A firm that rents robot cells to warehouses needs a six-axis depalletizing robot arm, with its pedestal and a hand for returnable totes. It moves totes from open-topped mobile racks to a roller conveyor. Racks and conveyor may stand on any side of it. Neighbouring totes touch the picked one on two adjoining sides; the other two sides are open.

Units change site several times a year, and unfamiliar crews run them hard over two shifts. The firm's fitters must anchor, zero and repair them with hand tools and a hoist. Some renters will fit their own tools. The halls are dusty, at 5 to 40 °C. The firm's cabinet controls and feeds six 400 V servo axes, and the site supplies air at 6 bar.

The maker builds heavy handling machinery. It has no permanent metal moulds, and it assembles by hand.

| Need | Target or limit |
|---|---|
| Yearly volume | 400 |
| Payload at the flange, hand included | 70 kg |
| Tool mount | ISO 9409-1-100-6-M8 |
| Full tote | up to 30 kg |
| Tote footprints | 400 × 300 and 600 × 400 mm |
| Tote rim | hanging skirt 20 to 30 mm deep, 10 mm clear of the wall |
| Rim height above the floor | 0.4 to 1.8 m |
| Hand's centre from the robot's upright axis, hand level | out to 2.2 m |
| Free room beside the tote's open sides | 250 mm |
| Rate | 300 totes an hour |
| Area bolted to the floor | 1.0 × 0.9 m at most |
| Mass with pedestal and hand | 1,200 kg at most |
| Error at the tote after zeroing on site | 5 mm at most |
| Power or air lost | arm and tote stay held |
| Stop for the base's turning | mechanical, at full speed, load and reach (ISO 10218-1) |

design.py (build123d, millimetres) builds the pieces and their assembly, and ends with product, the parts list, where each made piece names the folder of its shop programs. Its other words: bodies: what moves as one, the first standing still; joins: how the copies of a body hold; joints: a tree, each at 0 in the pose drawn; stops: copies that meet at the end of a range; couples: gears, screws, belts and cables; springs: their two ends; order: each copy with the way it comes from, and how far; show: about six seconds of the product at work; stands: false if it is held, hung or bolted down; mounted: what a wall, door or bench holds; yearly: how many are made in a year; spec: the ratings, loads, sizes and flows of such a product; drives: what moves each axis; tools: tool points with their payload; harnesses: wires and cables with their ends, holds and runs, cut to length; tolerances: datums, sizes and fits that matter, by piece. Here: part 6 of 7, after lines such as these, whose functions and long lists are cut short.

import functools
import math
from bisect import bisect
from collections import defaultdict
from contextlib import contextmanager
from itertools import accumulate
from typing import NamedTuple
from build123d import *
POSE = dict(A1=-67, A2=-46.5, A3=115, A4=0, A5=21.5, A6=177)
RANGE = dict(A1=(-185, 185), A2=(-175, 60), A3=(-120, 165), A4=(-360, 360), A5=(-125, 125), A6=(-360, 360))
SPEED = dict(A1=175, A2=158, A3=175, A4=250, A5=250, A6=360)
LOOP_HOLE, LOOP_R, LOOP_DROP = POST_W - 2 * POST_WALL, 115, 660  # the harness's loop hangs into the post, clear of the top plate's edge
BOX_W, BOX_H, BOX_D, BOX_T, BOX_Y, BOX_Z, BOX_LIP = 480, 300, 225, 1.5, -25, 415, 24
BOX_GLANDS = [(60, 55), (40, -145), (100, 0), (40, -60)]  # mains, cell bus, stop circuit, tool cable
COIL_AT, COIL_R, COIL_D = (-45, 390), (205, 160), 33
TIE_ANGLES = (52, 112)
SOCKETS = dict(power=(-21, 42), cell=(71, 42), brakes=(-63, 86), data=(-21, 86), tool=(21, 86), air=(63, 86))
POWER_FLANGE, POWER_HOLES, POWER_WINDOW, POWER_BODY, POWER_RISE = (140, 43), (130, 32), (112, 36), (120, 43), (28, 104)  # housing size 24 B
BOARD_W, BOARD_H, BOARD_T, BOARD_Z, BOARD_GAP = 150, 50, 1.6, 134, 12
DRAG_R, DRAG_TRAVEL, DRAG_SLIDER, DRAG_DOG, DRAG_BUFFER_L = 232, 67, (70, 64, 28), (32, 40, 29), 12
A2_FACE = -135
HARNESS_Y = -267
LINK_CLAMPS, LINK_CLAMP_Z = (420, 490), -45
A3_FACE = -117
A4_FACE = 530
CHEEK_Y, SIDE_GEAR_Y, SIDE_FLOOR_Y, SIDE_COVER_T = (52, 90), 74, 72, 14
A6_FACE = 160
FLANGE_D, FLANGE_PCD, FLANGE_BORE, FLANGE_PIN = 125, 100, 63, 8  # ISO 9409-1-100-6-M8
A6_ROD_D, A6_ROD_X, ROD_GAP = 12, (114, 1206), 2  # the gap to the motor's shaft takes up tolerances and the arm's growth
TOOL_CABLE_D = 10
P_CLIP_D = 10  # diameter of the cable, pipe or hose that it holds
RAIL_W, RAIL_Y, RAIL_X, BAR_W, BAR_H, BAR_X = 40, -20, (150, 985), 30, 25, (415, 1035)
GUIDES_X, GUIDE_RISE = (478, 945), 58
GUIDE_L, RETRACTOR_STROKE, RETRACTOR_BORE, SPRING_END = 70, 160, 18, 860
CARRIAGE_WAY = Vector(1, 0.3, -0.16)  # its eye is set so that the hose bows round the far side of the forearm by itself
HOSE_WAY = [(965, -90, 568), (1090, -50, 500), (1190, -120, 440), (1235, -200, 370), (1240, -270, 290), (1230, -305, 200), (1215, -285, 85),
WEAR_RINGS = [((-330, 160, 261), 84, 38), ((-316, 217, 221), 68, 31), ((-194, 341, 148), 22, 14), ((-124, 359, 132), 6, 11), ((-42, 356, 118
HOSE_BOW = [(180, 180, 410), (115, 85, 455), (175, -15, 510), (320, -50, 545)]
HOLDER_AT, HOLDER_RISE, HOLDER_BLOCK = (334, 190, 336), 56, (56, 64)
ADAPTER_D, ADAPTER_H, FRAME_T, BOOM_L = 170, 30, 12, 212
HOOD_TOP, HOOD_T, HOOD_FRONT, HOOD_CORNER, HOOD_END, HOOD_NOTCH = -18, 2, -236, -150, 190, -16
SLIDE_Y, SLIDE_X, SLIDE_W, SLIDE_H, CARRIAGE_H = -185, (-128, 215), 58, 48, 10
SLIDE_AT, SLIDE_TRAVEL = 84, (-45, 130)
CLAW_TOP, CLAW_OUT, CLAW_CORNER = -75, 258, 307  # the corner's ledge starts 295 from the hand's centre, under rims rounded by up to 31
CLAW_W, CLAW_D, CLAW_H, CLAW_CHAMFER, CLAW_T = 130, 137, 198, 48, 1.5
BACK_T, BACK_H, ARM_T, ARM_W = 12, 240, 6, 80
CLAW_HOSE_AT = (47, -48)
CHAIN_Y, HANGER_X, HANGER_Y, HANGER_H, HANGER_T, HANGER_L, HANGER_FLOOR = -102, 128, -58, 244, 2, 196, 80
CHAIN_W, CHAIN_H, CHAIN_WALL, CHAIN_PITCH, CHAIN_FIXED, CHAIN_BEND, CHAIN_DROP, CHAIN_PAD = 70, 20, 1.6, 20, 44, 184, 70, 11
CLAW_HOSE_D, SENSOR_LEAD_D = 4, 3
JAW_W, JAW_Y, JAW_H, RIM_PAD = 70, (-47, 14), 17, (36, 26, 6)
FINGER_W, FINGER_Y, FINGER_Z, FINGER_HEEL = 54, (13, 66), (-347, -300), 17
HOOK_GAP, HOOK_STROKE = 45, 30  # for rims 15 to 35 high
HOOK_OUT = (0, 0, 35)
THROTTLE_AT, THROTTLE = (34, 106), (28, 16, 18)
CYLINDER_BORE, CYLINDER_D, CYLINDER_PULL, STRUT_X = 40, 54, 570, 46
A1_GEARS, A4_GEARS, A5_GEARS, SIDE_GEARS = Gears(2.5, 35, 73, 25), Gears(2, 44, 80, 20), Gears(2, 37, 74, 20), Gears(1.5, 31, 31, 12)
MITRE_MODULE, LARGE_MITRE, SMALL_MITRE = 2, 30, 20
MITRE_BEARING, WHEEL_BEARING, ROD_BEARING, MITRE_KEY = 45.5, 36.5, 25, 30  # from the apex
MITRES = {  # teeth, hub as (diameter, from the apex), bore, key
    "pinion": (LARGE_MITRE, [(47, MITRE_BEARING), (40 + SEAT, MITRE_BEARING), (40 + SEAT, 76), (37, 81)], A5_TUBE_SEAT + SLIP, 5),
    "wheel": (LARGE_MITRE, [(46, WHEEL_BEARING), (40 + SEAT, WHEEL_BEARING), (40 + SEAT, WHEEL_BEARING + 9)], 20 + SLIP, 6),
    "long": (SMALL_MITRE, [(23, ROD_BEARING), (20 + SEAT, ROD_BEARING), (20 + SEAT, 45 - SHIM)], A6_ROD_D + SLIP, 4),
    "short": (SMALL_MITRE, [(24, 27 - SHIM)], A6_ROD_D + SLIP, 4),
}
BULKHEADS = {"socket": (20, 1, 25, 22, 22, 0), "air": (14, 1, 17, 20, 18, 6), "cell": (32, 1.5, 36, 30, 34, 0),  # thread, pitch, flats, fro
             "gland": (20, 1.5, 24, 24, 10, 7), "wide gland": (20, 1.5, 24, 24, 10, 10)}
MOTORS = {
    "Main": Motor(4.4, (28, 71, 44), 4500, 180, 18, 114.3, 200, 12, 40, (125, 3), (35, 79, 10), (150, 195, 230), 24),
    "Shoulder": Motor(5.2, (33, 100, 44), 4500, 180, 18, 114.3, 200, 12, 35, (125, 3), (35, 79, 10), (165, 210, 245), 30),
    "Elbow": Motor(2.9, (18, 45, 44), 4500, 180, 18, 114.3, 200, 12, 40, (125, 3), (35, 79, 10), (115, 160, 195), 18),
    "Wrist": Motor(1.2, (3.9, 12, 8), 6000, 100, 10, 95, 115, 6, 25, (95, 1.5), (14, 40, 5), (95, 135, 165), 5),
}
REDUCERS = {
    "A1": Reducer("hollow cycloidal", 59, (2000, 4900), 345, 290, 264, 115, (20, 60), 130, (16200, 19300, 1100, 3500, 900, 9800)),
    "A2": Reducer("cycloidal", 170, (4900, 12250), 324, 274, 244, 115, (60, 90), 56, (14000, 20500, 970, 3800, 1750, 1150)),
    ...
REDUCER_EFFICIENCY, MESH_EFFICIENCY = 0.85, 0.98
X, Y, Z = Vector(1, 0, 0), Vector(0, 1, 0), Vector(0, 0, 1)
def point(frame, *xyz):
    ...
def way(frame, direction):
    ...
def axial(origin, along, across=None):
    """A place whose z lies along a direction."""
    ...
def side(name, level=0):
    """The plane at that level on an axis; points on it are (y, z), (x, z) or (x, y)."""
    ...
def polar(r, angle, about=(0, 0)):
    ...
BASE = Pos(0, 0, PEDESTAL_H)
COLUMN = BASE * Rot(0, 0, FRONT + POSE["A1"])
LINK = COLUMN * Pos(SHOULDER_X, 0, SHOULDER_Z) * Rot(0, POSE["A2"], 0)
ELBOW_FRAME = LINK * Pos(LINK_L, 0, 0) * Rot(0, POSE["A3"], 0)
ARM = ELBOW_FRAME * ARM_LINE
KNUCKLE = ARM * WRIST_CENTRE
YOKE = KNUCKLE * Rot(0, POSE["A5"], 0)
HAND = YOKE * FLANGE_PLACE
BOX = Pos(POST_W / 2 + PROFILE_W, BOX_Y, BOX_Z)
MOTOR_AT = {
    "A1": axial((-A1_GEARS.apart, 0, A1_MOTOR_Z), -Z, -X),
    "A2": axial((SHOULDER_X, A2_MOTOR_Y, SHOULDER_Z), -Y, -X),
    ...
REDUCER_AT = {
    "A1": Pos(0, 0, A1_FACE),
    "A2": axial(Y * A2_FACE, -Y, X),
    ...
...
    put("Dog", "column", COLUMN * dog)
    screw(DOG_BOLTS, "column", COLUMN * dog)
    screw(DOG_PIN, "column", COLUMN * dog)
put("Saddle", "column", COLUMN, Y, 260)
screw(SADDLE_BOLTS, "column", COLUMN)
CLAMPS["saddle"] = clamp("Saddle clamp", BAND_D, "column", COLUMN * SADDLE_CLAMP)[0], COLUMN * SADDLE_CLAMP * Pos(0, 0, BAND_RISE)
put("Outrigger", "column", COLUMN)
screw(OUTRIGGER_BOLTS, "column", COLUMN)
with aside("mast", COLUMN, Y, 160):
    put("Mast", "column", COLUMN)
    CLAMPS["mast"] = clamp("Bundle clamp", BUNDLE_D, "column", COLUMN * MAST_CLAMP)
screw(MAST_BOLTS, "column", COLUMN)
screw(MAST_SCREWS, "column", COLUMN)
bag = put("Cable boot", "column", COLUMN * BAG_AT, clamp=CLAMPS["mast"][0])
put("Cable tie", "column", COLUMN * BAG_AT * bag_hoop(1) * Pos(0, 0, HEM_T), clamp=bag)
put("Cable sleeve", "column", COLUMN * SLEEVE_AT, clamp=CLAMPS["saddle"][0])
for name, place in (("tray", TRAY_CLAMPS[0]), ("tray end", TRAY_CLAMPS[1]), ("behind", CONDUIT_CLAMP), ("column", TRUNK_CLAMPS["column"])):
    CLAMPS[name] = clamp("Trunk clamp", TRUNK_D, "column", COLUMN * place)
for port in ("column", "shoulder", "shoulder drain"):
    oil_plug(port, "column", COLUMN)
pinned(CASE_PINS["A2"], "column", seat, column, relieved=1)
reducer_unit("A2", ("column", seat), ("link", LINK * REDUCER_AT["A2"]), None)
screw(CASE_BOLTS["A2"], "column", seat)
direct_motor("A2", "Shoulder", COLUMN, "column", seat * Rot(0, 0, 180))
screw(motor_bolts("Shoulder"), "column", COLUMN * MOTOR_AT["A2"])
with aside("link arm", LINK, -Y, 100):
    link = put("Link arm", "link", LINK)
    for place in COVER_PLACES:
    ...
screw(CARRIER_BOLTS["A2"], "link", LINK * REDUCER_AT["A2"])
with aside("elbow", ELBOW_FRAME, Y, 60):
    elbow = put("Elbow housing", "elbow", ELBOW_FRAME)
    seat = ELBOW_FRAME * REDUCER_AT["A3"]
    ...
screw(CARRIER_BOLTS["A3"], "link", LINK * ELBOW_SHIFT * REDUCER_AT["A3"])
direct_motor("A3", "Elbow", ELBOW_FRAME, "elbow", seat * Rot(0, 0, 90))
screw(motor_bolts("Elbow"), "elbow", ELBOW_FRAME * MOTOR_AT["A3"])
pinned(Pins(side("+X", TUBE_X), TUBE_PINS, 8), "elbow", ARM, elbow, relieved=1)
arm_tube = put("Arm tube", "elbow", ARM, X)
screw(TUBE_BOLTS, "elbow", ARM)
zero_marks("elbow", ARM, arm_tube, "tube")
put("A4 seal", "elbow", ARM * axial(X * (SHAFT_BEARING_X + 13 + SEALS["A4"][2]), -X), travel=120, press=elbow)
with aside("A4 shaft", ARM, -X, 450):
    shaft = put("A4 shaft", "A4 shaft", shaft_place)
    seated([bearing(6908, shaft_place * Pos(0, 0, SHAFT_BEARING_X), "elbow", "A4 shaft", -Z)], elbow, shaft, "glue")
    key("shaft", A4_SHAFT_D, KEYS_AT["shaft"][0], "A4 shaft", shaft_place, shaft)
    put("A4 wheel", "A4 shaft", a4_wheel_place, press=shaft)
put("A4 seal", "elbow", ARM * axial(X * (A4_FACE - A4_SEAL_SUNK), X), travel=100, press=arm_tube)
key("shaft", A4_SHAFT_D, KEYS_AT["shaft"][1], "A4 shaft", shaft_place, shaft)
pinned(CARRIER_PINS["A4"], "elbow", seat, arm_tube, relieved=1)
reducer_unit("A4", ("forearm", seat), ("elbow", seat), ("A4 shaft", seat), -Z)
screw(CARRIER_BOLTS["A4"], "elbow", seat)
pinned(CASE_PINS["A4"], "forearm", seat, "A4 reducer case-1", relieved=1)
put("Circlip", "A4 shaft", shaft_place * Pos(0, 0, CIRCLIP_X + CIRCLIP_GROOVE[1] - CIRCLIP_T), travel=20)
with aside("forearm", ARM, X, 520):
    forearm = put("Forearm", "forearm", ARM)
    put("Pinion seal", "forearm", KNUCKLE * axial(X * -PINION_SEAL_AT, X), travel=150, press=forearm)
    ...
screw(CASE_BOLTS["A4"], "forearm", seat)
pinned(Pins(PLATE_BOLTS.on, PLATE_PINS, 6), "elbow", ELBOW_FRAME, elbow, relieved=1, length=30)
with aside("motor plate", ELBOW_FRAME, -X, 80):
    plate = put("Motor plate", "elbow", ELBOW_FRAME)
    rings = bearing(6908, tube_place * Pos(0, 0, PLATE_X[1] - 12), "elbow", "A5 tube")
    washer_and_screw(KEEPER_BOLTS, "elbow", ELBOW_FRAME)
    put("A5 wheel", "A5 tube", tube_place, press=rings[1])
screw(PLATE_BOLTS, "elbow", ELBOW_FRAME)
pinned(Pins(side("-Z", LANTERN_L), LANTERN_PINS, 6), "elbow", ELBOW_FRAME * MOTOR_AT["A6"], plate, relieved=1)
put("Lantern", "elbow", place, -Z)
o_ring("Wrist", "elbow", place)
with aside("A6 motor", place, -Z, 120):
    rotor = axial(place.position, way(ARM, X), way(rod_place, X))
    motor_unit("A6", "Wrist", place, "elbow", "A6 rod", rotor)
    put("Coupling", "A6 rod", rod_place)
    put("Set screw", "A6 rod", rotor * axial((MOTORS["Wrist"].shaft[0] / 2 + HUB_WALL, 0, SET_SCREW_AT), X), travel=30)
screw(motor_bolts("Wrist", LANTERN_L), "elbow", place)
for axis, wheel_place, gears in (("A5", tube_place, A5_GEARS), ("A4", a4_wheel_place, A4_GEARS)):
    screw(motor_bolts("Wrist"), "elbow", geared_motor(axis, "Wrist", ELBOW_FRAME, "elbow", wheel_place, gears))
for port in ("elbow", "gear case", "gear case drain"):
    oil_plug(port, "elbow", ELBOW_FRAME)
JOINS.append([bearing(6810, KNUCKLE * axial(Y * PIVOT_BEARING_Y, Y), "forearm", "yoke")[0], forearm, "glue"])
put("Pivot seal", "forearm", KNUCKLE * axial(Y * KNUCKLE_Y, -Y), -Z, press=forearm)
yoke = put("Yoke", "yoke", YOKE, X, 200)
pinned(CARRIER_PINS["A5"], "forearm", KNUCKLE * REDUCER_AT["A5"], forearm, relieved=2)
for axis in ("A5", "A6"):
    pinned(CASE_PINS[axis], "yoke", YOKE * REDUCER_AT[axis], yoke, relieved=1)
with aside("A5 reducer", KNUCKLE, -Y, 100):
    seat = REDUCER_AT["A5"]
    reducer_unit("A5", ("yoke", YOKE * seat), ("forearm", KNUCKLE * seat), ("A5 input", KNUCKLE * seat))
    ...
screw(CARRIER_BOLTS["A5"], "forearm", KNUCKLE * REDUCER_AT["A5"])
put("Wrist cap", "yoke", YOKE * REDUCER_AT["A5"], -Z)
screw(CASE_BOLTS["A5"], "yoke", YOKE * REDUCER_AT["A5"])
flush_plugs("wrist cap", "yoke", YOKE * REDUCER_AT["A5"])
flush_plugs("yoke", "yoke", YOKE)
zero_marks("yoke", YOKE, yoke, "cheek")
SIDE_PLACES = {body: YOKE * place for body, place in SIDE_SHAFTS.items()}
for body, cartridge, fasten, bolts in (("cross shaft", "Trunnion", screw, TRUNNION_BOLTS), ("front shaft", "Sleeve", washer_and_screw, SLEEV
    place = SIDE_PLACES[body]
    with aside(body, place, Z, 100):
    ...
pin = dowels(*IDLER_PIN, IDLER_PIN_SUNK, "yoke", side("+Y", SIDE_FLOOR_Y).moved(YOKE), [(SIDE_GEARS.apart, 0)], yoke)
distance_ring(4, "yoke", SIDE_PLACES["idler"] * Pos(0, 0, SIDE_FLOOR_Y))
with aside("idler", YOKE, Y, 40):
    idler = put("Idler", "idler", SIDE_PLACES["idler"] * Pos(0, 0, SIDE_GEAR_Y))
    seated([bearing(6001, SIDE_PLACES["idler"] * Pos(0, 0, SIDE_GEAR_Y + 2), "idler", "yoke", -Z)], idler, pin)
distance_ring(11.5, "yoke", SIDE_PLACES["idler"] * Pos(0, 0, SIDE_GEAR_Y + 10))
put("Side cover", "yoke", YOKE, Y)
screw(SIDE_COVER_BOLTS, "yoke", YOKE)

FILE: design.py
with aside("A6 reducer", YOKE, X, 80):
    seat = YOKE * REDUCER_AT["A6"]
    reducer_unit("A6", ("yoke", seat), ("hand", HAND * FLANGE_CARRIER), ("A6 input", seat * Rot(0, 0, 180 / SMALL_MITRE)))
    place = YOKE * axial(X * 2 * SIDE_GEARS.apart, X, Y) * Rot(0, 0, 180 / SMALL_MITRE)
    shim(12, 18, "A6 input", place * Pos(0, 0, MITRES["short"][1][-1][1]), -Z)
    key("stub", A6_ROD_D, KEYS_AT["stub"], "A6 input", place, "A6 reducer input-1")
    put("Short mitre", "A6 input", place, -Z)
    washer_and_screw(MITRE_BOLTS["short"], "A6 input", place)
screw(CASE_BOLTS["A6"], "yoke", YOKE * REDUCER_AT["A6"])
zero_marks("yoke", YOKE, "A6 reducer case-1", "nose")
with aside("tool flange", HAND, -Z, 60):
    pinned(CARRIER_PINS["A6"], "hand", HAND * FLANGE_CARRIER, put("Tool flange", "hand", HAND), relieved=1)
screw(CARRIER_BOLTS["A6"], "hand", HAND * FLANGE_CARRIER)

# The tool hose's rail and brackets
for name, bolts, direction in (("Hose rail", RAIL_BOLTS, Z), ("Guard", GUARD_BOLTS, Y), ("Shelf", SHELF_BOLTS, Y)):
    put(name, "elbow", ELBOW_FRAME, direction, 100)
    screw(bolts, "elbow", ELBOW_FRAME)
CARRIAGE = ELBOW_FRAME * GUIDE_PLACES[0]
SPRING = CARRIAGE * axial((GUIDE_L / 2, 0, -BAR_H / 2), X)
step([copy("Retractor body", "elbow", CARRIAGE), copy("Retractor carriage", "retractor", CARRIAGE), copy("Retractor spring", "elbow", SPRING)], way(CARRIAGE, Z), 60)
screw(BAR_BOLTS, "elbow", ELBOW_FRAME)
put("Hose guide", "elbow", ELBOW_FRAME * GUIDE_PLACES[1])
screw(GUIDE_BOLTS, "elbow", ELBOW_FRAME * GUIDE_PLACES[1])
with aside("hose holder", ELBOW_FRAME, Y, 100):
    put("Hose bracket", "elbow", ELBOW_FRAME)
    place = ELBOW_FRAME * Pos(HOLDER_AT)
    CLAMPS["hose"] = put("Hose holder", "elbow", place), place * Pos(0, 0, HOLDER_RISE) * Rot(0, 0, 180)
    screw(HOLDER_BOLTS, "elbow", place)
screw(HOSE_BRACKET_BOLTS, "elbow", ELBOW_FRAME)
SHELF_SIDE = side("-X", SHELF_X).moved(ELBOW_FRAME)
CLAMPS["shelf"] = p_clip(["P-clip band", "P-clip liner"], P_CLIP_D, "elbow", ELBOW_FRAME * SHELF_CLIP)
put("Feed-through", "elbow", SHELF_SIDE.places([SHELF_PORTS["tool"]]), travel=30)
put("Air bulkhead", "elbow", SHELF_SIDE.places([SHELF_PORTS["air"], SHELF_PORTS["spare"]]), travel=30)
AIR_COUPLER_AT = ELBOW_FRAME * axial((SHELF_X + BULKHEADS["air"][4], *SHELF_PORTS["air"]), X)
put("Air coupler", "elbow", AIR_COUPLER_AT, travel=20, press="Air bulkhead-1")

# Hand
CLAW_BODIES = ("front slide", "side slide", "hand")

with aside("hand", HAND, -Z, 40):
    put("Hand frame", "hand", HAND)
    for leg, claw, body in zip(LEG_PLACES, CLAW_PLACES, CLAW_BODIES):
        step([copy("Slide body", "hand", HAND * leg), copy("Slide motor", "hand", HAND * leg), copy("Slide carriage", body, HAND * claw)], way(HAND, -Z), 40)
        screw(SLIDE_BOLTS, "hand", HAND * leg)
    put("Corner block", "hand", HAND * CLAW_PLACES[2], -Z)
    screw(BLOCK_BOLTS, "hand", HAND * CLAW_PLACES[2])
    put("Valve block", "hand", HAND * VALVE_PLACE, -Z)
    screw(VALVE_BOLTS, "hand", HAND * VALVE_PLACE)
    put("Spacer", "hand", HOOD_BOLTS.on.moved(HAND).places(HOOD_BOLTS.points))
    with aside("hood", HAND, Z, 340):
        hood = put("Hood", "hand", HAND)
        put("Hood wall", "hand", HAND * Pos(0, HOOD_FRONT + HOOD_T / 2, 0), -Y, weld=hood)
        put("Hood wall", "hand", HAND * Pos(HOOD_FRONT + HOOD_T / 2, 0, 0) * Rot(0, 0, 90), Y, weld=hood)
    screw(HOOD_BOLTS, "hand", HAND)
    for k, (claw, body) in enumerate(zip(CLAW_PLACES, CLAW_BODIES), 1):
        place, out = HAND * claw, HOOK_OUT[k - 1]
        seat = place * Pos(0, out, 0)
        if out:
            put("Corner arm", body, place, -Z)
        else:
            with aside(f"claw arm {k}", place, Y, 120):
                put("Claw arm", body, place)
                put("Chain end", body, HAND * CHAIN_PLACES[k - 1] * CHAIN_ENDS[1], -Z)
                screw(CHAIN_BOLTS[1], body, HAND * CHAIN_PLACES[k - 1] * CHAIN_ENDS[1])
            by_way_of(way(place, -Z) * 2, way(place, -Y) * 40, way(HAND * LEG_PLACES[k - 1], -X) * 70, way(place, -Z) * 250)
        screw(ARM_BOLTS, body, place)
        with aside(f"claw {k}", place, Y, 100):
            put("Back plate", body, place)
            if out:
                put("Cylinder spacer", body, CYLINDER_BOLTS.on.moved(place).places(CYLINDER_BOLTS.points))
            step([copy("Cylinder body", body, seat), copy("Cylinder rod", f"hook {k}", seat)], way(place, Y), 40)
            screw(CYLINDER_BOLTS._replace(length=CYLINDER_BOLTS.length + out, grip=CYLINDER_D + out), body, place)
            put("Strut", body, side("-Z", CYLINDER_Z[0]).moved(seat).places(STRUTS), travel=120)
            with aside(f"finger plate {k}", place, -Z, 60):
                plate = put("Finger plate", body, place)
                put("Guide bush", body, side("+Z", -BACK_H).moved(seat).places(FINGER_RODS), press=plate)
                put("Throttle", body, place * THROTTLE_PLACE)
                screw(THROTTLE_BOLTS, body, place * THROTTLE_PLACE)
            screw(STRUT_BOLTS, body, seat)
            jaw = put("Jaw", body, place, -Z)
            screw(JAW_BOLTS, body, place)
            put("Rim pad", body, seat * Pos(0, JAW_Y[0] + RIM_PAD[1] / 2, PLATE_UNDER - JAW_H), -Z, glue=jaw)
            put("Finger rod", f"hook {k}", side("+Z", FINGER_Z[1]).moved(seat).places(FINGER_RODS), -Z, 120)
            with aside(f"finger {k}", seat, -Z, 60):
                put("Finger", f"hook {k}", seat)
                put("Tip spacer", f"hook {k}", TIP_BOLTS.on.moved(seat).places(TIP_BOLTS.points), -Z)
                put("Corner tip" if out else "Finger tip", f"hook {k}", seat, -Y)
                screw(TIP_BOLTS, f"hook {k}", seat)
            screw(FINGER_BOLTS, f"hook {k}", seat)
            skirt = "Apron" if out else "Skirt"
            if out:
                put(skirt, body, place, Y, 140)
            else:
                with aside(f"skirt {k}", place, Y, 140):
                    front = put(skirt, body, place)
                    put("Skirt side", body, place, -X, weld=front)
            for bolts in skirt_bolts(SHAPES[skirt][1]):
                screw(bolts, body, place)
        screw(BACK_BOLTS, body, place)
    for k, (place, chain) in enumerate(zip(HANGER_PLACES, CHAIN_PLACES), 1):
        with aside(f"chain tray {k}", HAND, -Z, 300):
            put("Chain tray", "hand", HAND * place)
            put("Chain end", "hand", HAND * chain * CHAIN_ENDS[0])
            screw(CHAIN_BOLTS[0], "hand", HAND * chain * CHAIN_ENDS[0])
        screw(HANGER_BOLTS, "hand", HAND * place)
    for k, chain in enumerate(CHAIN_PLACES, 1):
        put("Energy chain", "hand", HAND * chain)
        threaded()
    adapter = put("Adapter", "hand", HAND)
    dowels(FLANGE_PIN, 50, ADAPTER_H + FRAME_T - 2, "hand", side("+Z").moved(HAND), HAND_PIN, adapter)
    put("Boom", "hand", HAND * BOOM)
    screw(BOOM_BOLTS, "hand", HAND * BOOM)
    screw(ADAPTER_SCREWS, "hand", HAND * BOOM)
    CLAMPS["tool"] = put("Swivel clamp", "hand", HAND * TOOL_CLAMP), HAND * TOOL_CLAMP * SWIVEL
    screw(SWIVEL_BOLTS, "hand", HAND * TOOL_CLAMP)
screw(HAND_BOLTS, "hand", HAND)

# Sockets, board and the last covers
SOCKET_FACE = POWER_SOCKET_BOLTS.on.moved(BASE)
with aside("socket plate", BASE, Y, 80):
    put("Socket plate", "pedestal", BASE)
    put("Power socket", "pedestal", BASE, Y)
    screw(POWER_SOCKET_BOLTS, "pedestal", BASE)
    for name, port in (("Brake socket", "brakes"), ("Data socket", "data"), ("Round socket", "tool"), ("Air bulkhead", "air"), ("Cell holder", "cell")):
        put(name, "pedestal", SOCKET_FACE.places([SOCKETS[port]]))
    put("Stand-off", "pedestal", SOCKET_SIDE.flipped().moved(BASE).places(BOARD_BOLTS.points))
    screw(BOARD_BOLTS._replace(on=SOCKET_SIDE, grip=SOCKET_PLATE_BOLTS.grip), "pedestal", BASE)
    put("Encoder board", "pedestal", BOARD_BOLTS.on.moved(BASE).places([(0, BOARD_Z)]))
    screw(BOARD_BOLTS, "pedestal", BASE)
screw(SOCKET_PLATE_BOLTS, "pedestal", BASE)
put("Power plug", "pedestal", BASE, Y)
put("Plug boot", "elbow", STATORS["A4"][1], Y, press=STATORS["A4"][2])
for k, (claw, body) in enumerate(zip(CLAW_PLACES, CLAW_BODIES), 1):
    with aside(f"claw cover {k}", HAND * claw, Y, 150):
        cover = put("Claw cover", body, HAND * claw)
        for shift, direction in ((0, X), (CLAW_T - CLAW_W, -X)):
            put("Claw cheek", body, HAND * claw * Pos(shift, 0, 0), direction, weld=cover)
    for bolts in CLAW_COVER_BOLTS:
        screw(bolts, body, HAND * claw)
with aside("door", BOX, X, 60):
    door = put("Box door", "pedestal", BOX)
    put("Door spacer", "pedestal", DOOR_BOLTS.on.moved(BOX).places(DOOR_BOLTS.points), -Z, weld=door)
    earth_stud(BOX * EARTH_STUDS["door"], door)
screw(DOOR_BOLTS, "pedestal", BOX)
put("Wear ring", "hand", [HAND * Pos(at) * Rot(0, 0, heading) * Rot(0, 90 + fall, 0) for at, heading, fall in WEAR_RINGS], -X)

# ======== Joints, gearing and drives
JOINTS, COUPLES = [], []


def hinge(name, on, moves, frame, direction, **more):
    JOINTS.append({"name": name, "type": "hinge", "on": on, "moves": moves, "at": frame.position, "axis": way(frame, direction), **more})


def geared(body, on, frame, direction, drive, ratio, follower, driver, **more):
    hinge(body, on, body, frame, direction)
    COUPLES.append({"follows": body, "drive": drive, "ratio": ratio, "between": [follower, driver], **more})


LINKS = ("pedestal", "column", "link", "elbow", "forearm", "yoke", "hand")
AXES = {"A1": (COLUMN * REDUCER_AT["A1"], Z), "A2": (LINK * Pos(0, A2_FACE, 0), Y), "A3": (ELBOW_FRAME * Pos(0, A3_FACE, 0), Y),
        "A4": (ARM * Pos(A4_FACE, 0, 0), X), "A5": (KNUCKLE, Y), "A6": (YOKE * Pos(A6_FACE, 0, 0), X)}
INPUTS = {"A1": ("A1 wheel", "column"), "A2": ("A2 rotor", "column"), "A3": ("A3 rotor", "elbow"), "A4": ("A4 shaft", "elbow"), "A5": ("A5 input", "forearm"), "A6": ("A6 input", "yoke")}
PAID_OUT = dict.fromkeys(("A4", "A6"), {"after": {"retractor": RETRACTOR_STROKE}})  # they wind the tool hose round the wrist, and draw its carriage out before their ranges end
# The tool hose follows each axis through its whole range. The guard zones of the controller, which is in the cabinet, keep the hand off
# the hose rail and the forearm, and hold the turns of A4 and A6 together within 360 degrees. Top speeds are for part load.
for (axis, line), on, moves in zip(AXES.items(), LINKS, LINKS[1:]):
    hinge(axis, on, moves, *line, range=[end - POSE[axis] for end in RANGE[axis]], **PAID_OUT.get(axis, {}))
for axis, line in AXES.items():
    geared(*INPUTS[axis], *line, axis, REDUCERS[axis].ratio, f"{axis} reducer input-1", f"{axis} reducer {'case' if axis in ('A4', 'A5') else 'crankshaft'}-1", unit=True)
geared("A1 rotor", "column", COLUMN * MOTOR_AT["A1"], -Z, "A1 wheel", -A1_GEARS.wheel / A1_GEARS.pinion, "A1 pinion-1", "Centre wheel-1")
geared("A4 rotor", "elbow", ELBOW_FRAME * MOTOR_AT["A4"], Z, "A4 shaft", -A4_GEARS.wheel / A4_GEARS.pinion, "A4 pinion-1", "A4 wheel-1")
geared("A5 tube", "forearm", KNUCKLE * Pos(-MITRE_BEARING, 0, 0), X, "A5 input", -1, "Large mitre pinion-1", "Large mitre wheel-1")
geared("front shaft", "yoke", SIDE_PLACES["front shaft"] * Pos(0, 0, SIDE_FLOOR_Y), Z, "A6 input", -1, "Small mitre-3", "Short mitre-1")
geared("idler", "yoke", SIDE_PLACES["idler"] * Pos(0, 0, SIDE_GEAR_Y), Z, "front shaft", -1, "Idler-1", "Side pinion-2")
geared("cross shaft", "yoke", SIDE_PLACES["cross shaft"] * Pos(0, 0, SIDE_FLOOR_Y), Z, "idler", -1, "Side pinion-1", "Idler-1")
geared("A5 rotor", "elbow", ELBOW_FRAME * MOTOR_AT["A5"], Z, "A5 tube", -A5_GEARS.wheel / A5_GEARS.pinion, "A5 pinion-1", "A5 wheel-1")
geared("A6 rod", "elbow", KNUCKLE * Pos(-ROD_BEARING, 0, 0), X, "cross shaft", 1, "Small mitre-1", "Small mitre-2")

MESHES = dict(A1=[A1_GEARS.wheel / A1_GEARS.pinion], A2=[], A3=[], A4=[A4_GEARS.wheel / A4_GEARS.pinion], A5=[A5_GEARS.wheel / A5_GEARS.pinion, 1], A6=[1, 1, 1, 1])
CARRIED = {"A5": {"with": "A4"}, "A6": {"with": "A5"}}  # the motor of A6 turns with A4 too
DRIVES = []
for axis, reducer in REDUCERS.items():
    gain = reducer.ratio * REDUCER_EFFICIENCY * math.prod(ratio * MESH_EFFICIENCY for ratio in MESHES[axis])
    rated, peak = (min(limit, math.floor(gain * torque)) for limit, torque in zip(reducer.torque, MOTORS[STATORS[axis][0]].torque))
    DRIVES.append({"joint": axis, "by": STATORS[axis][2:4], "rated": rated, "peak": peak, "speed": SPEED[axis], "brake": True, **CARRIED.get(axis, {})})
for k, (leg, body) in enumerate(zip(LEG_PLACES, CLAW_BODIES), 1):
    JOINTS.append({"name": body, "type": "slide", "on": "hand", "moves": body, "at": point(HAND * leg, SLIDE_AT, 0, -30), "axis": way(HAND * leg, X), "range": [end - SLIDE_AT for end in SLIDE_TRAVEL]})
    DRIVES.append({"joint": body, "by": [f"Slide body-{k}", f"Slide carriage-{k}"], "rated": 200, "peak": 300, "speed": 250, "brake": True})
for k, (claw, body) in enumerate(zip(CLAW_PLACES, CLAW_BODIES), 1):
    JOINTS.append({"name": f"hook {k}", "type": "slide", "on": body, "moves": f"hook {k}", "at": point(HAND * claw, 0, CYLINDER_Y + HOOK_OUT[k - 1], CYLINDER_Z[0]), "axis": way(HAND, Z), "range": [0, HOOK_STROKE]})
    DRIVES.append({"joint": f"hook {k}", "by": [f"Cylinder body-{k}", f"Cylinder rod-{k}"], "rated": CYLINDER_PULL, "peak": CYLINDER_PULL, "speed": 200})
JOINTS.append({"name": "A1 stop", "type": "slide", "on": "pedestal", "moves": "A1 stop", "at": point(BASE * DRAG, 0, 0, DRAG_SLIDER[2] / 2), "axis": X, "range": [-DRAG_TRAVEL, DRAG_TRAVEL]})
JOINTS.append({"name": "retractor", "type": "slide", "on": "elbow", "moves": "retractor", "at": SPRING.position, "axis": way(SPRING, Z), "range": [0, RETRACTOR_STROKE]})
STOPS = [*({"joint": "A1 stop", "at": at, "between": [f"Crush tube-{2 * k}", f"Buffer block-{k}"]} for k, at in ((1, -DRAG_TRAVEL), (2, DRAG_TRAVEL))),
         *({"joint": "retractor", "at": at, "between": ["Retractor carriage-1", "Retractor body-1"]} for at in (0, RETRACTOR_STROKE))]

# ======== Harnesses
# Supply rails; the cabinet, with its six inverters and its two-channel stop circuit (torque off, brakes on), is left out.
#   3 x 400 V from inverters A1 to A6: power socket, screened four-core cables. At rated torque and at the axis's peak: A1 16 and 27 A, A2 24 and 62 A, A3 12 and 22 A,
#     each wrist motor 4 and 12 A; at top speed the windings of A1 to A3 generate 380 V at most. A1 and A2 have two cables in parallel, as thin ones bear more twist:
#     each core has its own contact in the base, and each pair is crimped in one 6 or 10 mm2 barrel at the motor
#   24 V from the cabinet's six brake outputs: brake socket, two cores a motor, 1 A
#   24 V, 0.2 A from the cabinet: data socket, encoder board; this gives 5 V, 0.6 A and the cell's 3.6 V to the encoders
#   230 V, 1 A: mains cable, fused supply in the junction box, 24 V, 14.6 A. From it, through the tool cable with the cell's CAN bus:
#     load, 6 A and 8.5 A peak: 10 A fuse, safety relay, both slides and the valves' coils; the stop circuit drops the relay and reads it back
#     logic, 0.5 A: 2 A fuse, CAN nodes, pressure switch and the cylinders' sensors; it stays on in a stop
#   Earth: 16 mm2 from the cell to the base; column and elbow through their motors' earth cores; the junction box through the mains cable,
#     and its door, the supply's case and the supply's 0 V each by a wire and stud of their own. Each screen has a pin at both its ends
#   Air, 6 bar: hose through base and arm to the valve terminal, one hose to each cylinder
MOTOR_CORES = dict(A1=(2.5, 16, 16, (12, 16)), A2=(4, 24, 40, (0, 4)), A3=(4, 12, 40, (8,)),  # mm2, amps, module, pins before each cable
                   A4=(0.75, 4, 16, (0,)), A5=(0.75, 4, 16, (4,)), A6=(0.75, 4, 16, (8,)))
MOTOR_CABLE_D = {0.75: 6.9, 2.5: 10.1, 4: 11.9}
MODULES = {40: (-20, 12), 16: (26, 20)}  # by their contacts' amps: place in the power socket, contacts
DATA_PINS = ["+24V", "GND", *(f"{axis}_D{pole}" for axis in POSE for pole in "PN"), "SENSE", "SCREEN"]
TOOL_LOAD, TOOL_LOGIC = [("LOAD24V", "brown", 6), ("LOAD0V", "blue", 6)], [("LOGIC24V", "red", 0.5), ("LOGIC0V", "black", 0.5)]
TOOL_BUS = [("CANH", "white", 0.1), ("CANL", "green", 0.1), ("SCREEN", "grey", 0)]
SCREENED = "screened twisted-pair torsion-rated robot cable"


def encoder_pins(axis):
    return ["+5V", "GND", "BACKUP", f"{axis}_DP", f"{axis}_DN", "SCREEN"]


def via(frame, *points):
    return [point(frame, *p) for p in points]


def end(on, by, frame, at, out, **more):
    return {"on": on, "by": by, "at": point(frame, at), "out": way(frame, out), **{word: way(frame, v) if isinstance(v, Vector) else v for word, v in more.items()}}


def hold(frame, at, along, **more):
    return {"at": point(frame, at), "along": way(frame, Vector(along).normalized()), **more}


def clamped(*names):
    return {name: hold(CLAMPS[name][1], (0, 0, 0), X, by=CLAMPS[name][0]) for name in names}


def at_socket(name, out):
    return POWER_SOCKET_BOLTS.on.at(*SOCKETS[name], out)


def cable(kind, d, start, to, cores, before=(0, 0)):
    return {"kind": kind, "d": d, "from": start, "to": to, "cores": [[net, str(before[0] + k), str(before[1] + k), *rest] for k, (net, *rest) in enumerate(cores, 1)]}


def singles(size, start, to, cores, before=(0, 0)):
    return [[net, f"{start}.{before[0] + k}", f"{to}.{before[1] + k}", f"{size} {colour}", amps] for k, (net, colour, amps) in enumerate(cores, 1)]


def tool_cable(start, to, d=TOOL_CABLE_D, mm2=2.5, share=1):
    load = [(net, f"{colour} {mm2} mm2", amps * share) for net, colour, amps in TOOL_LOAD]
    return cable("7x0.34 screened twisted-pair hybrid robot cable", d, start, to, load + TOOL_LOGIC + TOOL_BUS)


def air_hose(start, to, d=8, colour="black"):
    return {"kind": f"{colour} PU hose", "d": d, "from": start, "to": to}


def coil(inset, first, pitch, turns=2):
    """Spare length that hangs on the post's pegs, each turn a pitch further out."""
    return [POST_FRONT.at(*on_coil(angle, inset), first + pitch * angle / 360) for angle in range(-15, 360 * turns - 150, 15)]


FLOOR = Location()
base_ends = {
    **{f"power {amps}": {"drawn": "Power socket-1", **end("Socket plate-1", f"heavy-duty {pins}", BASE, at_socket("power", -10) + X * x, -Y, amps=amps, keyed="by the size of its contacts")}
       for amps, (x, pins) in MODULES.items()},
    "brakes": end("Brake socket-1", "solder", BASE, at_socket("brakes", -BULKHEADS["socket"][4]), -Y, row=X, pitch=1.4),
    "tool in": end("Round socket-1", "solder", BASE, at_socket("tool", -BULKHEADS["socket"][4]), -Y, row=X, pitch=2.4),
    "air in": end("Air bulkhead-3", "fitting", BASE, at_socket("air", -BULKHEADS["air"][4]), -Y),
    **{f"{axis} board": {"board": "Encoder board-1", "ref": f"J{k}", "keyed": f"marked {axis}"} for k, axis in enumerate(POSE, 1)},
}
arm_ends = {
    **base_ends,
    "tool out": end("Feed-through-1", "M23 8", ELBOW_FRAME, (SHELF_X - COUPLER_ENDS[1], *SHELF_PORTS["tool"]), -X, fitted_in_place=True),
    "air out": end("Air bulkhead-1", "fitting", ELBOW_FRAME, (SHELF_X - BULKHEADS["air"][3], *SHELF_PORTS["air"]), -X),
}
arm_cables = [cable(f"5x0.34 {SCREENED}", 6.1, "tool in", "tool out", TOOL_LOGIC + TOOL_BUS, (2, 2)), *(air_hose("air in", "air out", 6, colour) for colour in ("black", "blue"))]
arm_wires = singles("4 mm2 flex 600 V", "tool in", "tool out", TOOL_LOAD)
for k, (axis, (mm2, amps, module, befores)) in enumerate(MOTOR_CORES.items()):
    kind, place, stator, _, _, encoder = STATORS[axis]
    power, signal = motor_sockets(kind)
    angled = {"exit": {"A1": Z, "A2": X, "A3": X}[axis]} if kind != "Wrist" else {}
    plug = {"Wrist": "M17 6", "Elbow": "M23 6"}.get(kind, "M40 6")
    arm_ends[f"{axis} motor"] = end(stator, plug, place, *power, fitted_in_place=True, keyed=f"insert turned to position {k + 1}", **angled)
    arm_ends[f"{axis} encoder"] = end(stator if kind == "Wrist" else encoder, "M12 8", place, *signal, fitted_in_place=True, keyed=f"marked {axis}", **({"exit": -X} if axis == "A1" else angled))
    phases = [*((f"{axis}_{phase}", colour, amps / len(befores)) for phase, colour in zip("UVW", ("brown", "black", "grey"))), ("PE", "green-yellow", 0)]
    signals = list(zip(encoder_pins(axis), ("red", "black", "orange", "white", "green", "grey"), (0.1, 0.1, 0.001, 0.02, 0.02, 0)))
    arm_cables += [cable(f"4x{mm2} screened torsion-rated robot cable 600 V", MOTOR_CABLE_D[mm2], f"power {module}", f"{axis} motor", phases, (before, 0)) for before in befores]
    arm_cables += [cable("2x0.5 torsion-rated robot cable 600 V", 5, "brakes", f"{axis} motor", [(f"{axis}_BRAKE", "red", 1), (f"{axis}_BRAKE0V", "white", 1)], (2 * k, 4)),
                   cable(f"6x0.14 {SCREENED}", 5, f"{axis} board", f"{axis} encoder", signals)]


def sleeved(*runs):
    return [{"via": run, "cover": "sleeve"} for run in runs]


def hanging_loop():
    """From the base's clamp down the post, round a U, and up the axis of A1."""
    plane = BASE * Rot(0, 0, -48)
    bottom = [(x, 0, z) for x, z in (polar(LOOP_R, angle, (LOOP_R - 50, -LOOP_DROP)) for angle in range(0, -181, -45))]
    return [*via(BASE, (80, -75, 20), (66, -102, -50)), *via(plane, (160, 0, -350), *bottom), *via(BASE, (0, 0, -200), (0, 0, 100), (4, -3, 390))]


# Between its clamps on base and mast the harness hangs in a loop of 2.3 m, 1.15 m of it along the axis: A1 twists it by 81 degrees a metre, or 161 if that leg took all,
# and its thickest cable bears 169. The cables lie loose and greased in their sleeve, are clamped untwisted at A1 = 0, and the bundle fills 44% of the cable tube.
# For shipping the loop is coiled in the base. Behind the socket plate the leads have slack to draw it off
SLEEVE, TRUNK, HOSE = "grey sleeve", "conduit 34", "conduit 36"
ARM_HARNESS = {
    "name": "Arm", "after": "Air bulkhead-1", "ends": arm_ends, "wires": arm_wires, "cables": arm_cables,
    "holds": {
        **clamped("base", "tray", "tray end", "behind", "column", "lower", "upper", "elbow", "stay"),
        **{name: hold(CLAMPS[name][1], (0, 0, 0), X, by=neck) for name, neck in (("mast", "Cable boot-1"), ("saddle", "Cable sleeve-1"))},  # squeezed by their clamps
        "fan": hold(CLAMPS["base"][1], (-40, 0, 0), X), "fork": hold(COLUMN, (8, 144, 458), (-0.3, 0, -1)),
        "A2 fork": hold(COLUMN, (190, 155, 365), X), "sleeve end": hold(COLUMN, (-275, 145, 450), (0.5, 0, 1)), "conduit": hold(COLUMN, (-180, 25, 769), (-1, -0.4, 0)),
        "split": hold(ELBOW_FRAME, (85, 138, 146), -X), "top": hold(ELBOW_FRAME, (-72, 62, 362), (0.6, -0.1, 0.8)),
    },
    "runs": [
        *sleeved(*([name, 350 if "power" in name else 370, "fan"] for name in base_ends)),
        ["fan", 40, "base"],
        {"via": ["base", 2290, *hanging_loop(), "mast"], "cover": SLEEVE},
        {"via": ["mast", 320, *via(COLUMN, (18, 10, 562), (16, 68, 585), (14, 126, 562)), "fork"], "cover": SLEEVE},
        {"via": ["fork", 270, *via(COLUMN, (-18, 152, 410), (-55, 156, 377), (-100, 156, 356)), "saddle", 165, *via(COLUMN, (-247, 156, 351), (-273, 154, 376), (-284, 152, 412)), "sleeve end"], "cover": SLEEVE},
        *sleeved(["fork", 250, *via(COLUMN, (30, 140, 400), (104, 152, 362)), "A2 fork"], ["A2 fork", 108, "A2 motor"], ["A2 fork", 198, "A2 encoder"],
                 ["fork", 290, *via(COLUMN, (-20, 118, 425), (-85, 115, 412)), "A1 motor"],
                 ["fork", 395, *via(COLUMN, (-15, 112, 430), (-65, 105, 440), (-70, 108, 560), (-60, 100, 630)), "A1 encoder"]),
        {"via": ["sleeve end", 470, *via(COLUMN, (-225, 145, 520), (-170, 142, 635), (-125, 125, 740), (-135, 70, 780)), "conduit"], "cover": "braid"},
        {"via": ["conduit", 55, "tray", 172, "tray end", 490, *via(COLUMN, (-338, 190, 750), (-322, 205, 700), (-300, 165, 660), (-288, 90, 640)), "behind",
                 490, *via(COLUMN, (-280, -75, 450), (-240, -150, 360), (-130, -255, 320)), "column",
                 872, *via(COLUMN, (160, HARNESS_Y, 365), (340, HARNESS_Y - 10, 530)), "lower", LINK_CLAMPS[1] - LINK_CLAMPS[0], "upper",
                 890, *via(LINK, (960, HARNESS_Y - 10, -10), (1150, HARNESS_Y - 10, -40)), "elbow"], "cover": TRUNK},
        {"via": ["elbow", 208, *via(ELBOW_FRAME * STAY, (255, -252, 0), (280, -195, 0)), "stay",
                 390, *via(ELBOW_FRAME, (250, -30, 100), (240, 70, 104), (200, 124, 128), (150, 136, 144)), "split"], "cover": "braid"},
        {"via": ["split", 395, *via(ELBOW_FRAME, (-30, 128, 152), (-98, 112, 215), (-108, 80, 300)), "top"], "cover": "conduit 21"},
        {"via": ["split", 345, *via(ELBOW_FRAME, (-10, 160, 170), (-80, 165, 215), (-50, 160, 262)), "tool out"], "cover": "conduit 14"},
        *sleeved(["split", 325, *via(ELBOW_FRAME, (-60, 135, 130), (-150, 140, 70)), "A3 motor"], ["split", 280, *via(ELBOW_FRAME, (-20, 200, 135)), "A3 encoder"],
                 ["split", 340, *via(ELBOW_FRAME, (0, 110, 175), (-70, 92, 195), (-105, 70, 225)), "A6 motor"], ["split", 250, *via(ELBOW_FRAME, (10, 100, 160), (-70, 76, 175)), "A6 encoder"],
                 ["top", 94, "A4 motor"], ["top", 110, "A4 encoder"], ["top", 155, "A5 motor"], ["top", 140, "A5 encoder"],
                 ["split", 275, *via(ELBOW_FRAME, (10, 165, 140), (-20, 178, 175), (20, 168, 196)), "air out"]),
    ],
}
DATA_COLOURS = ("red", "black", "white", "brown", "green", "yellow", "grey", "pink", "blue", "violet", "white-green", "brown-green", "white-yellow", "yellow-brown", "orange", "grey")
BOARD_HARNESSES = [
    {"name": "Data", "runs": [["socket", 150, "board"]],
     "ends": {"socket": end("Data socket-1", "solder", BASE, at_socket("data", -BULKHEADS["socket"][4]), -Y, row=X, pitch=1), "board": {"board": "Encoder board-1", "ref": "J7"}},
     "cables": [cable("16x0.14 screened twisted-pair cable", 6, "socket", "board", [(net, colour, 0.2) for net, colour in zip(DATA_PINS, DATA_COLOURS)])]},
    {"name": "Cell lead", "runs": [["holder", 150, "board"]],
     "ends": {"holder": end("Cell holder-1", "solder", BASE, at_socket("cell", -BULKHEADS["cell"][4]), -Y, row=X, pitch=8), "board": {"board": "Encoder board-1", "ref": "J8"}},
     "wires": singles("AWG24", "holder", "board", [("CELL", "red", 0.001), ("GND", "black", 0.001)])},
]

VALVES = HAND * VALVE_PLACE
TOOL_HARNESS = {
    "name": "Tool hose", "after": "@door", "cables": [tool_cable("socket", "valves"), air_hose("union", "inlet")],
    "ends": {"socket": end("Feed-through-1", "M23 8", ELBOW_FRAME, (SHELF_X - COUPLER_ENDS[0], *SHELF_PORTS["tool"]), X, keyed="by its pin insert"),
             "union": end("Air coupler-1", "fitting", AIR_COUPLER_AT, (0, 0, AIR_COUPLER[-1][2]), Z),
             "valves": end("Valve block-1", "M23 8", VALVES, (28, 0, -22), X), "inlet": end("Valve block-1", "fitting", VALVES, (28, 23, -22), X)},
    "holds": {**clamped("shelf", "hose", "tool"), "carriage": hold(CARRIAGE, Z * GUIDE_RISE, CARRIAGE_WAY, by="Retractor carriage-1"),
              "notch": hold(HAND * BOOM, (90, 0, -62), -X)},
    "runs": [["socket", 38, "shelf"], {"via": ["shelf", 455, *via(ELBOW_FRAME, (400, 160, 282), (480, 175, 335), (440, 190, 390)), "hose"], "cover": "sleeve"},
             ["union", 515, *via(ELBOW_FRAME, (300, 162, 200), (400, 175, 275), (462, 195, 345), (430, 195, 392)), "hose"],
             {"via": ["hose", 750, *via(ELBOW_FRAME, *HOSE_BOW), "carriage"], "cover": HOSE},
             {"via": ["carriage", 1610, *via(ELBOW_FRAME, *HOSE_WAY), "tool"], "cover": HOSE},
             {"via": ["tool", 265, *via(HAND * BOOM, (235, -65, 0), (195, -45, -30)), "notch"], "cover": "braid"},
             *(["notch", length, name] for name, length in (("valves", 114), ("inlet", 185)))],
}


def claw_lines():
    return [air_hose("valve", "throttle", CLAW_HOSE_D),
            {"kind": "3x0.14 robot cable", "d": SENSOR_LEAD_D, "from": "input", "to": "sensor",
             "cores": [[net, pin, pin, colour, 0.02] for net, pin, colour in (("SENSOR24V", "1", "brown"), ("SENSOR0V", "3", "blue"), ("POSITION", "4", "black"))]}]


def claw_ends(k, x):
    claw = HAND * CLAW_PLACES[k - 1]
    return {"throttle": end(f"Throttle-{k}", "fitting", claw * THROTTLE_PLACE, (7, 0, THROTTLE[2] + 6), Z),
            "sensor": end(f"Cylinder body-{k}", "lead", claw, (x, 40 + HOOK_OUT[k - 1], CYLINDER_Z[1]), Z, pitch=1)}


def claw_jumper(k):
    """From the throttle to the port under the cylinder's piston."""
    claw, y = HAND * CLAW_PLACES[k - 1], 58 + HOOK_OUT[k - 1]
    return {"name": f"Claw jumper {k}", "cables": [air_hose("throttle", "cylinder", CLAW_HOSE_D, "white")],
            "ends": {"throttle": end(f"Throttle-{k}", "fitting", claw * THROTTLE_PLACE, (-THROTTLE[0] / 2 - 6, 0, 12), -X),
                     "cylinder": end(f"Cylinder body-{k}", "fitting", claw, (-STRUT_X, y, CYLINDER_Z[0]), -Z)},
            "runs": [["throttle", 135 if HOOK_OUT[k - 1] else 150, *via(claw, (-34, 102, -226)), "cylinder"]]}


def claw_harnesses(k):
    """The hose and sensor lead of a sliding claw's cylinder, and its slide's cable; the second leg is the first one mirrored in the diagonal."""
    flip = lambda x, y, z: Vector(x, y, z) if k == 1 else Vector(y, x, z)
    hand, hose_x = 2 * k - 3, SLIDE_AT - CLAW_HOSE_AT[0]
    radius = (CHAIN_Z[1] - CHAIN_Z[0] - CHAIN_H) / 2
    bend = [(CHAIN_BEND + x, CHAIN_Y, sum(CHAIN_Z) / 2 + z) for x, z in (polar(radius, a) for a in range(-90, 91, 45))]
    inward = via(HAND, flip(hose_x, -135, -160), flip(hose_x, -200, -125), flip(hose_x, -CLAW_OUT - 6, CLAW_TOP + CLAW_HOSE_AT[1]))
    down = via(HAND * CLAW_PLACES[k - 1], (-hand * 34, 70, -54), (30, 104, -130))
    return [{"name": f"Claw lines {k}", "cables": claw_lines(),
             "ends": {"valve": end("Valve block-1", "fitting", VALVES, (25, 30 * hand, -48), X), "input": end("Valve block-1", "M8 4", VALVES, (10, 47 * hand, -40), -Z, exit=X, fitted_in_place=True, keyed=f"marked {k}"),
                      **claw_ends(k, -hand * CLAW_HOSE_AT[0])},
             "holds": {name: hold(HAND * CHAIN_PLACES[k - 1] * CHAIN_ENDS[n], (0, 0, CHAIN_H / 2), X, by=f"Chain end-{k + 2 - 2 * n}") for n, name in enumerate(("tray", "arm"))},
             "runs": [["valve", 240, "tray"], ["input", 225, "tray"],
                      {"via": ["tray", round(2 * CHAIN_BEND - CHAIN_FIXED - SLIDE_AT + math.pi * radius), *via(HAND, *(flip(*p) for p in bend)), "arm"], "chain": True},
                      ["arm", 460 if k == 1 else 485, *inward, *down, "throttle"], ["arm", 265, *inward, "sensor"]]},
            {"name": f"Slide cable {k}", "cables": [tool_cable("valves", "slide", 8, 1.5, 0.5)],
             "ends": {"valves": end("Valve block-1", "M17 8", VALVES, (28, 43 * hand, -22), X, exit=Y * hand),
                      "slide": end(f"Slide body-{k}", "M17 8", HAND, flip(150, SLIDE_Y + SLIDE_W / 2, FRAME_UNDER - 22), flip(0, 1, 0), exit=flip(-1, 0, 0))},
             "runs": [["valves", 160, "slide"]]}]


CORNER = HAND * CLAW_PLACES[2]
CORNER_WAY = via(CORNER, (35, -100, -55), (CLAW_HOSE_AT[0], 6, CLAW_HOSE_AT[1]))
CORNER_LINES = {
    "name": "Claw lines 3", "cables": claw_lines(),
    "ends": {"valve": end("Valve block-1", "fitting", VALVES, (0, 0, -55), -Z), "input": end("Valve block-1", "M8 4", VALVES, (-15, 47, -40), -Z, fitted_in_place=True, keyed="marked 3"),
             **claw_ends(3, CLAW_HOSE_AT[0])},
    "runs": [["valve", 500, *CORNER_WAY, *via(CORNER, (34, 85, -52), (38, 120, -110)), "throttle"], ["input", 295, *CORNER_WAY, "sensor"]],
}
UNDER_BOX = [(-20, 590, 760), (60, 540, 480), (250, 380, 200), (335, 170, 115), (345, -100, 112), (290, -200, 75), (185, -205, 100), (152, -200, 230)]
SPARE_CABLE = coil(0, 19, 35)
CABINET_CABLES = {
    "name": "Cabinet cables",
    "ends": {"power": {"drawn": "Power plug-1", **end("Power socket-1", "heavy-duty 32", BASE, at_socket("power", POWER_RISE[1]), Y, row=X, amps=MOTOR_CORES["A2"][2])},
             "brakes": end("Brake socket-1", "M23 12", BASE, at_socket("brakes", BULKHEADS["socket"][3]), Y),
             "data": end("Data socket-1", "M23 17", BASE, at_socket("data", BULKHEADS["socket"][3]), Y),
             "cabinet": {"by": "open", "at": (-440, -310, 45), "out": X}},
    "holds": {"fork": hold(FLOOR, (-22, 560, 840), (0, 1, -1)),
              **{f"tie {k}": hold(FLOOR, POST_FRONT.at(*on_coil(angle), COIL_D / 2 + 3), POST_FRONT.at(*on_coil(angle + 1)) - POST_FRONT.at(*on_coil(angle - 1)), tie=f"Tie mount-{k}")
                 for k, angle in enumerate(TIE_ANGLES, 1)}},
    "runs": [["power", 156, "fork"], ["brakes", 204, "fork"], ["data", 198, "fork"],
             {"via": ["fork", 2035, *UNDER_BOX, *SPARE_CABLE[:4], "tie 1", 213, *SPARE_CABLE[5:9], "tie 2", 1895, *SPARE_CABLE[10:], (-255, -270, 200), (-310, -300, 75), "cabinet"], "cover": "ties"}],
    "cables": [{"kind": "black screened motor cable 600 V", "d": 24, "from": "power", "to": "cabinet", "amps": MOTOR_CORES["A2"][1]},
               {"kind": "black cable", "d": 9, "from": "brakes", "to": "cabinet", "amps": 1},
               {"kind": "black screened twisted-pair cable", "d": 9, "from": "data", "to": "cabinet", "amps": 0.2}],
}
AIR_SUPPLY = {
    "name": "Air supply", "cables": [air_hose("base", "main", colour="blue")],
    "ends": {"base": end("Air bulkhead-3", "fitting", BASE, at_socket("air", BULKHEADS["air"][3]), Y), "main": {"by": "open", "at": (-440, -350, 32), "out": X}},
    "runs": [["base", 4900, (75, 410, 800), (130, 380, 480), (240, 250, 230), (280, 110, 160), (280, -110, 160), (225, -250, 150), (150, -262, 240),
                      *coil(COIL_D / 2 - 4, 89, 10, 3), (-225, -300, 200), (-300, -345, 55), "main"]],
}
EARTH_LEAD = {
    "name": "Earth lead", "wires": [["PE", "base.1", "cell.1", "16 mm2 green-yellow", 0]],
    "ends": {"base": end("Base-1", "ring M8", BASE, EARTH_BOLT.on.at(*EARTH_BOLT.points[0]), -Z, row=-X), "cell": {"by": "open", "at": (-200, 500, 6), "out": -Y}},
    "runs": [["base", 1070, (-130, 275, 700), (-170, 300, 250), (-190, 380, 60), "cell"]],
}
GLANDS = [hold(BOX, (*at, -BOX_H / 2 - 12), Z, by=gland) for at, gland in zip(BOX_GLANDS, ("Gland-1", "Gland-2", "Gland-3", "Wide gland-1"))]
CONDUIT_ENDS = [hold(BOX, (*at, -BOX_H / 2 - 37), Z) for at in BOX_GLANDS]
STUD_ENDS = {name: end(f"Earth stud-{k}", "ring M6", BOX * stud, (0, 0, 2), X, row=Z) for k, (name, stud) in enumerate(EARTH_STUDS.items(), 1)}
MAINS_CORES = [("L", "brown", 1), ("N", "blue", 1), ("PE", "green-yellow", 0)]
STOP_CORES = [("STOP_A", "brown", 0.1), ("STOP_B", "white", 0.1), ("STOP0V", "blue", 0.2), ("FEEDBACK24V", "black", 0.02), ("FEEDBACK", "grey", 0.02)]


def on_supply(z):
    return end("Power supply-1", "ferrule", BOX, (20, 105, z), -Y, row=Z, pitch=9.5)


def on_terminals(y, out):
    return end("Terminal block-1", "ferrule", BOX, Vector(16, y, -20) + out * 15, out, row=-Y, pitch=10)


def on_relay(x):
    return end("Safety relay-1", "ferrule", BOX, (x, 0, 55), -Z, row=Y, pitch=7.5)


BOX_HARNESSES = [
    {"name": "Mains", "holds": {"gland": GLANDS[0], "conduit": CONDUIT_ENDS[0]},
     "ends": {"cell": {"by": "open", "at": (640, 346, 12), "out": -X}, "jacket": {"by": "strip", "at": point(BOX, *BOX_GLANDS[0], -90), "along": Z},
              "supply": on_supply(-5), "earth": STUD_ENDS["mains"]},
     "runs": [{"via": ["cell", 720, (480, 342, 30), (400, 300, 75), (385, 130, 80), (290, 40, 120), "conduit"], "cover": "grey conduit 12"},
              ["conduit", 25, "gland", 73, "jacket"], ["jacket", 120, "supply"], ["jacket", 140, "earth"]],
     "cables": [cable("3x1 grey cable 600 V", 7, "cell", "jacket", MAINS_CORES)],
     "wires": singles("1 mm2 600 V", "jacket", "supply", MAINS_CORES[:2]) + singles("1 mm2 600 V", "jacket", "earth", MAINS_CORES[2:], (2, 0))},
    *({"name": f"Supply {stud} earth", "ends": {"supply": on_supply(z), "stud": STUD_ENDS[stud]}, "runs": [["supply", length, "stud"]],
       "wires": [[net, "supply.1", "stud.1", "2.5 mm2 flex green-yellow", 0]]} for stud, net, z, length in (("case", "PE", -70, 70), ("return", "LOAD0V>PE", -85, 100))),
    {"name": "Door strap", "runs": [["box", 380, *via(BOX, (50, -195, -10), (190, -175, -10)), "door"]], "wires": [["PE", "box.1", "door.1", "2.5 mm2 flex green-yellow", 0]],
     "ends": {name: STUD_ENDS[name] for name in ("box", "door")}},
    # The 10 A fuse lies between ways 1 and 2 of the terminal strip, and the 2 A fuse in way 5; the tool cable leaves ways 3 to 9, and the cell bus ways 7 to 10, the last of which is its 0 V
    {"name": "Supply links", "ends": {"supply": on_supply(45), "terminals": on_terminals(-50, Z), "relay": on_relay(60), "bus": on_terminals(-115, -Z)},
     "holds": {"fork": hold(BOX, (35, -30, 35), -Y)},
     "runs": [["supply", 140, "fork", 50, "terminals"], ["relay", 55, "fork"], ["fork", 180, *via(BOX, (55, -75, 5), (52, -112, -45), (32, -115, -66)), "bus"]],
     "wires": [[net, start, f"terminals.{pin}", f"2.5 mm2 flex {colour}", amps] for pin, (net, start, colour, amps) in enumerate(
         (("+24V", "supply.1", "red", 6), ("FUSED24V", "relay.1", "orange", 6), ("LOAD24V", "relay.2", "brown", 6),
          ("LOAD0V", "supply.3", "blue", 6), ("+24V", "supply.2", "red", 0.5), ("LOGIC0V", "supply.4", "black", 0.5)), 1)]
     + singles("0.5 mm2 flex", "supply", "bus", [("LOGIC0V", "black", 0.1)], (4, 0))},
    {"name": "Tool supply", "holds": {"gland": GLANDS[3], "conduit": CONDUIT_ENDS[3]}, "cables": [tool_cable("terminals", "base")],
     "ends": {"terminals": on_terminals(-75, -Z), "base": end("Round socket-1", "M23 8", BASE, at_socket("tool", BULKHEADS["socket"][3]), Y)},
     "runs": [["terminals", 130, "gland", 25, "conduit"],
              {"via": ["conduit", 1410, (295, -45, 140), (345, 120, 185), (350, 260, 330), (310, 262, 540), (215, 300, 605), (110, 470, 720), (55, 510, 870), "base"], "cover": "conduit 16"}]},
    {"name": "Cell bus", "holds": {"gland": GLANDS[1]}, "cables": [cable("4x0.34 screened twisted-pair cable", 7, "terminals", "cell", [*TOOL_BUS, ("LOGIC0V", "black", 0.1)])],
     "ends": {"terminals": on_terminals(-100, Z), "cell": {"by": "open", "at": (300, -400, 30), "out": Y}},
     "runs": [["terminals", 390, *via(BOX, (40, -120, 90), (60, -165, 20)), "gland", 360, (265, -270, 120), "cell"]]},
    {"name": "Stop circuit", "holds": {"gland": GLANDS[2]}, "cables": [cable("5x0.5 black cable", 7, "relay", "cabinet", STOP_CORES)],
     "ends": {"relay": on_relay(BOX_GLANDS[2][0]), "cabinet": {"by": "open", "at": (320, -400, 30), "out": Y}},
     "runs": [["relay", 215, "gland", 600, (320, -70, 60), (320, -250, 32), "cabinet"]]},
]
HARNESSES = [ARM_HARNESS, *({**harness, "after": "Encoder board-1"} for harness in BOARD_HARNESSES), TOOL_HARNESS,
             *({**harness, "after": "Adapter-1"} for harness in (*claw_harnesses(1), *claw_harnesses(2), CORNER_LINES, *map(claw_jumper, (1, 2, 3)))),
             *({**harness, "after": "@socket plate"} for harness in BOX_HARNESSES), CABINET_CABLES, EARTH_LEAD, AIR_SUPPLY]

def copies(name):
    make, *size = SHAPES[name]
    return [place * make(*size) for place in PLACES[name]]
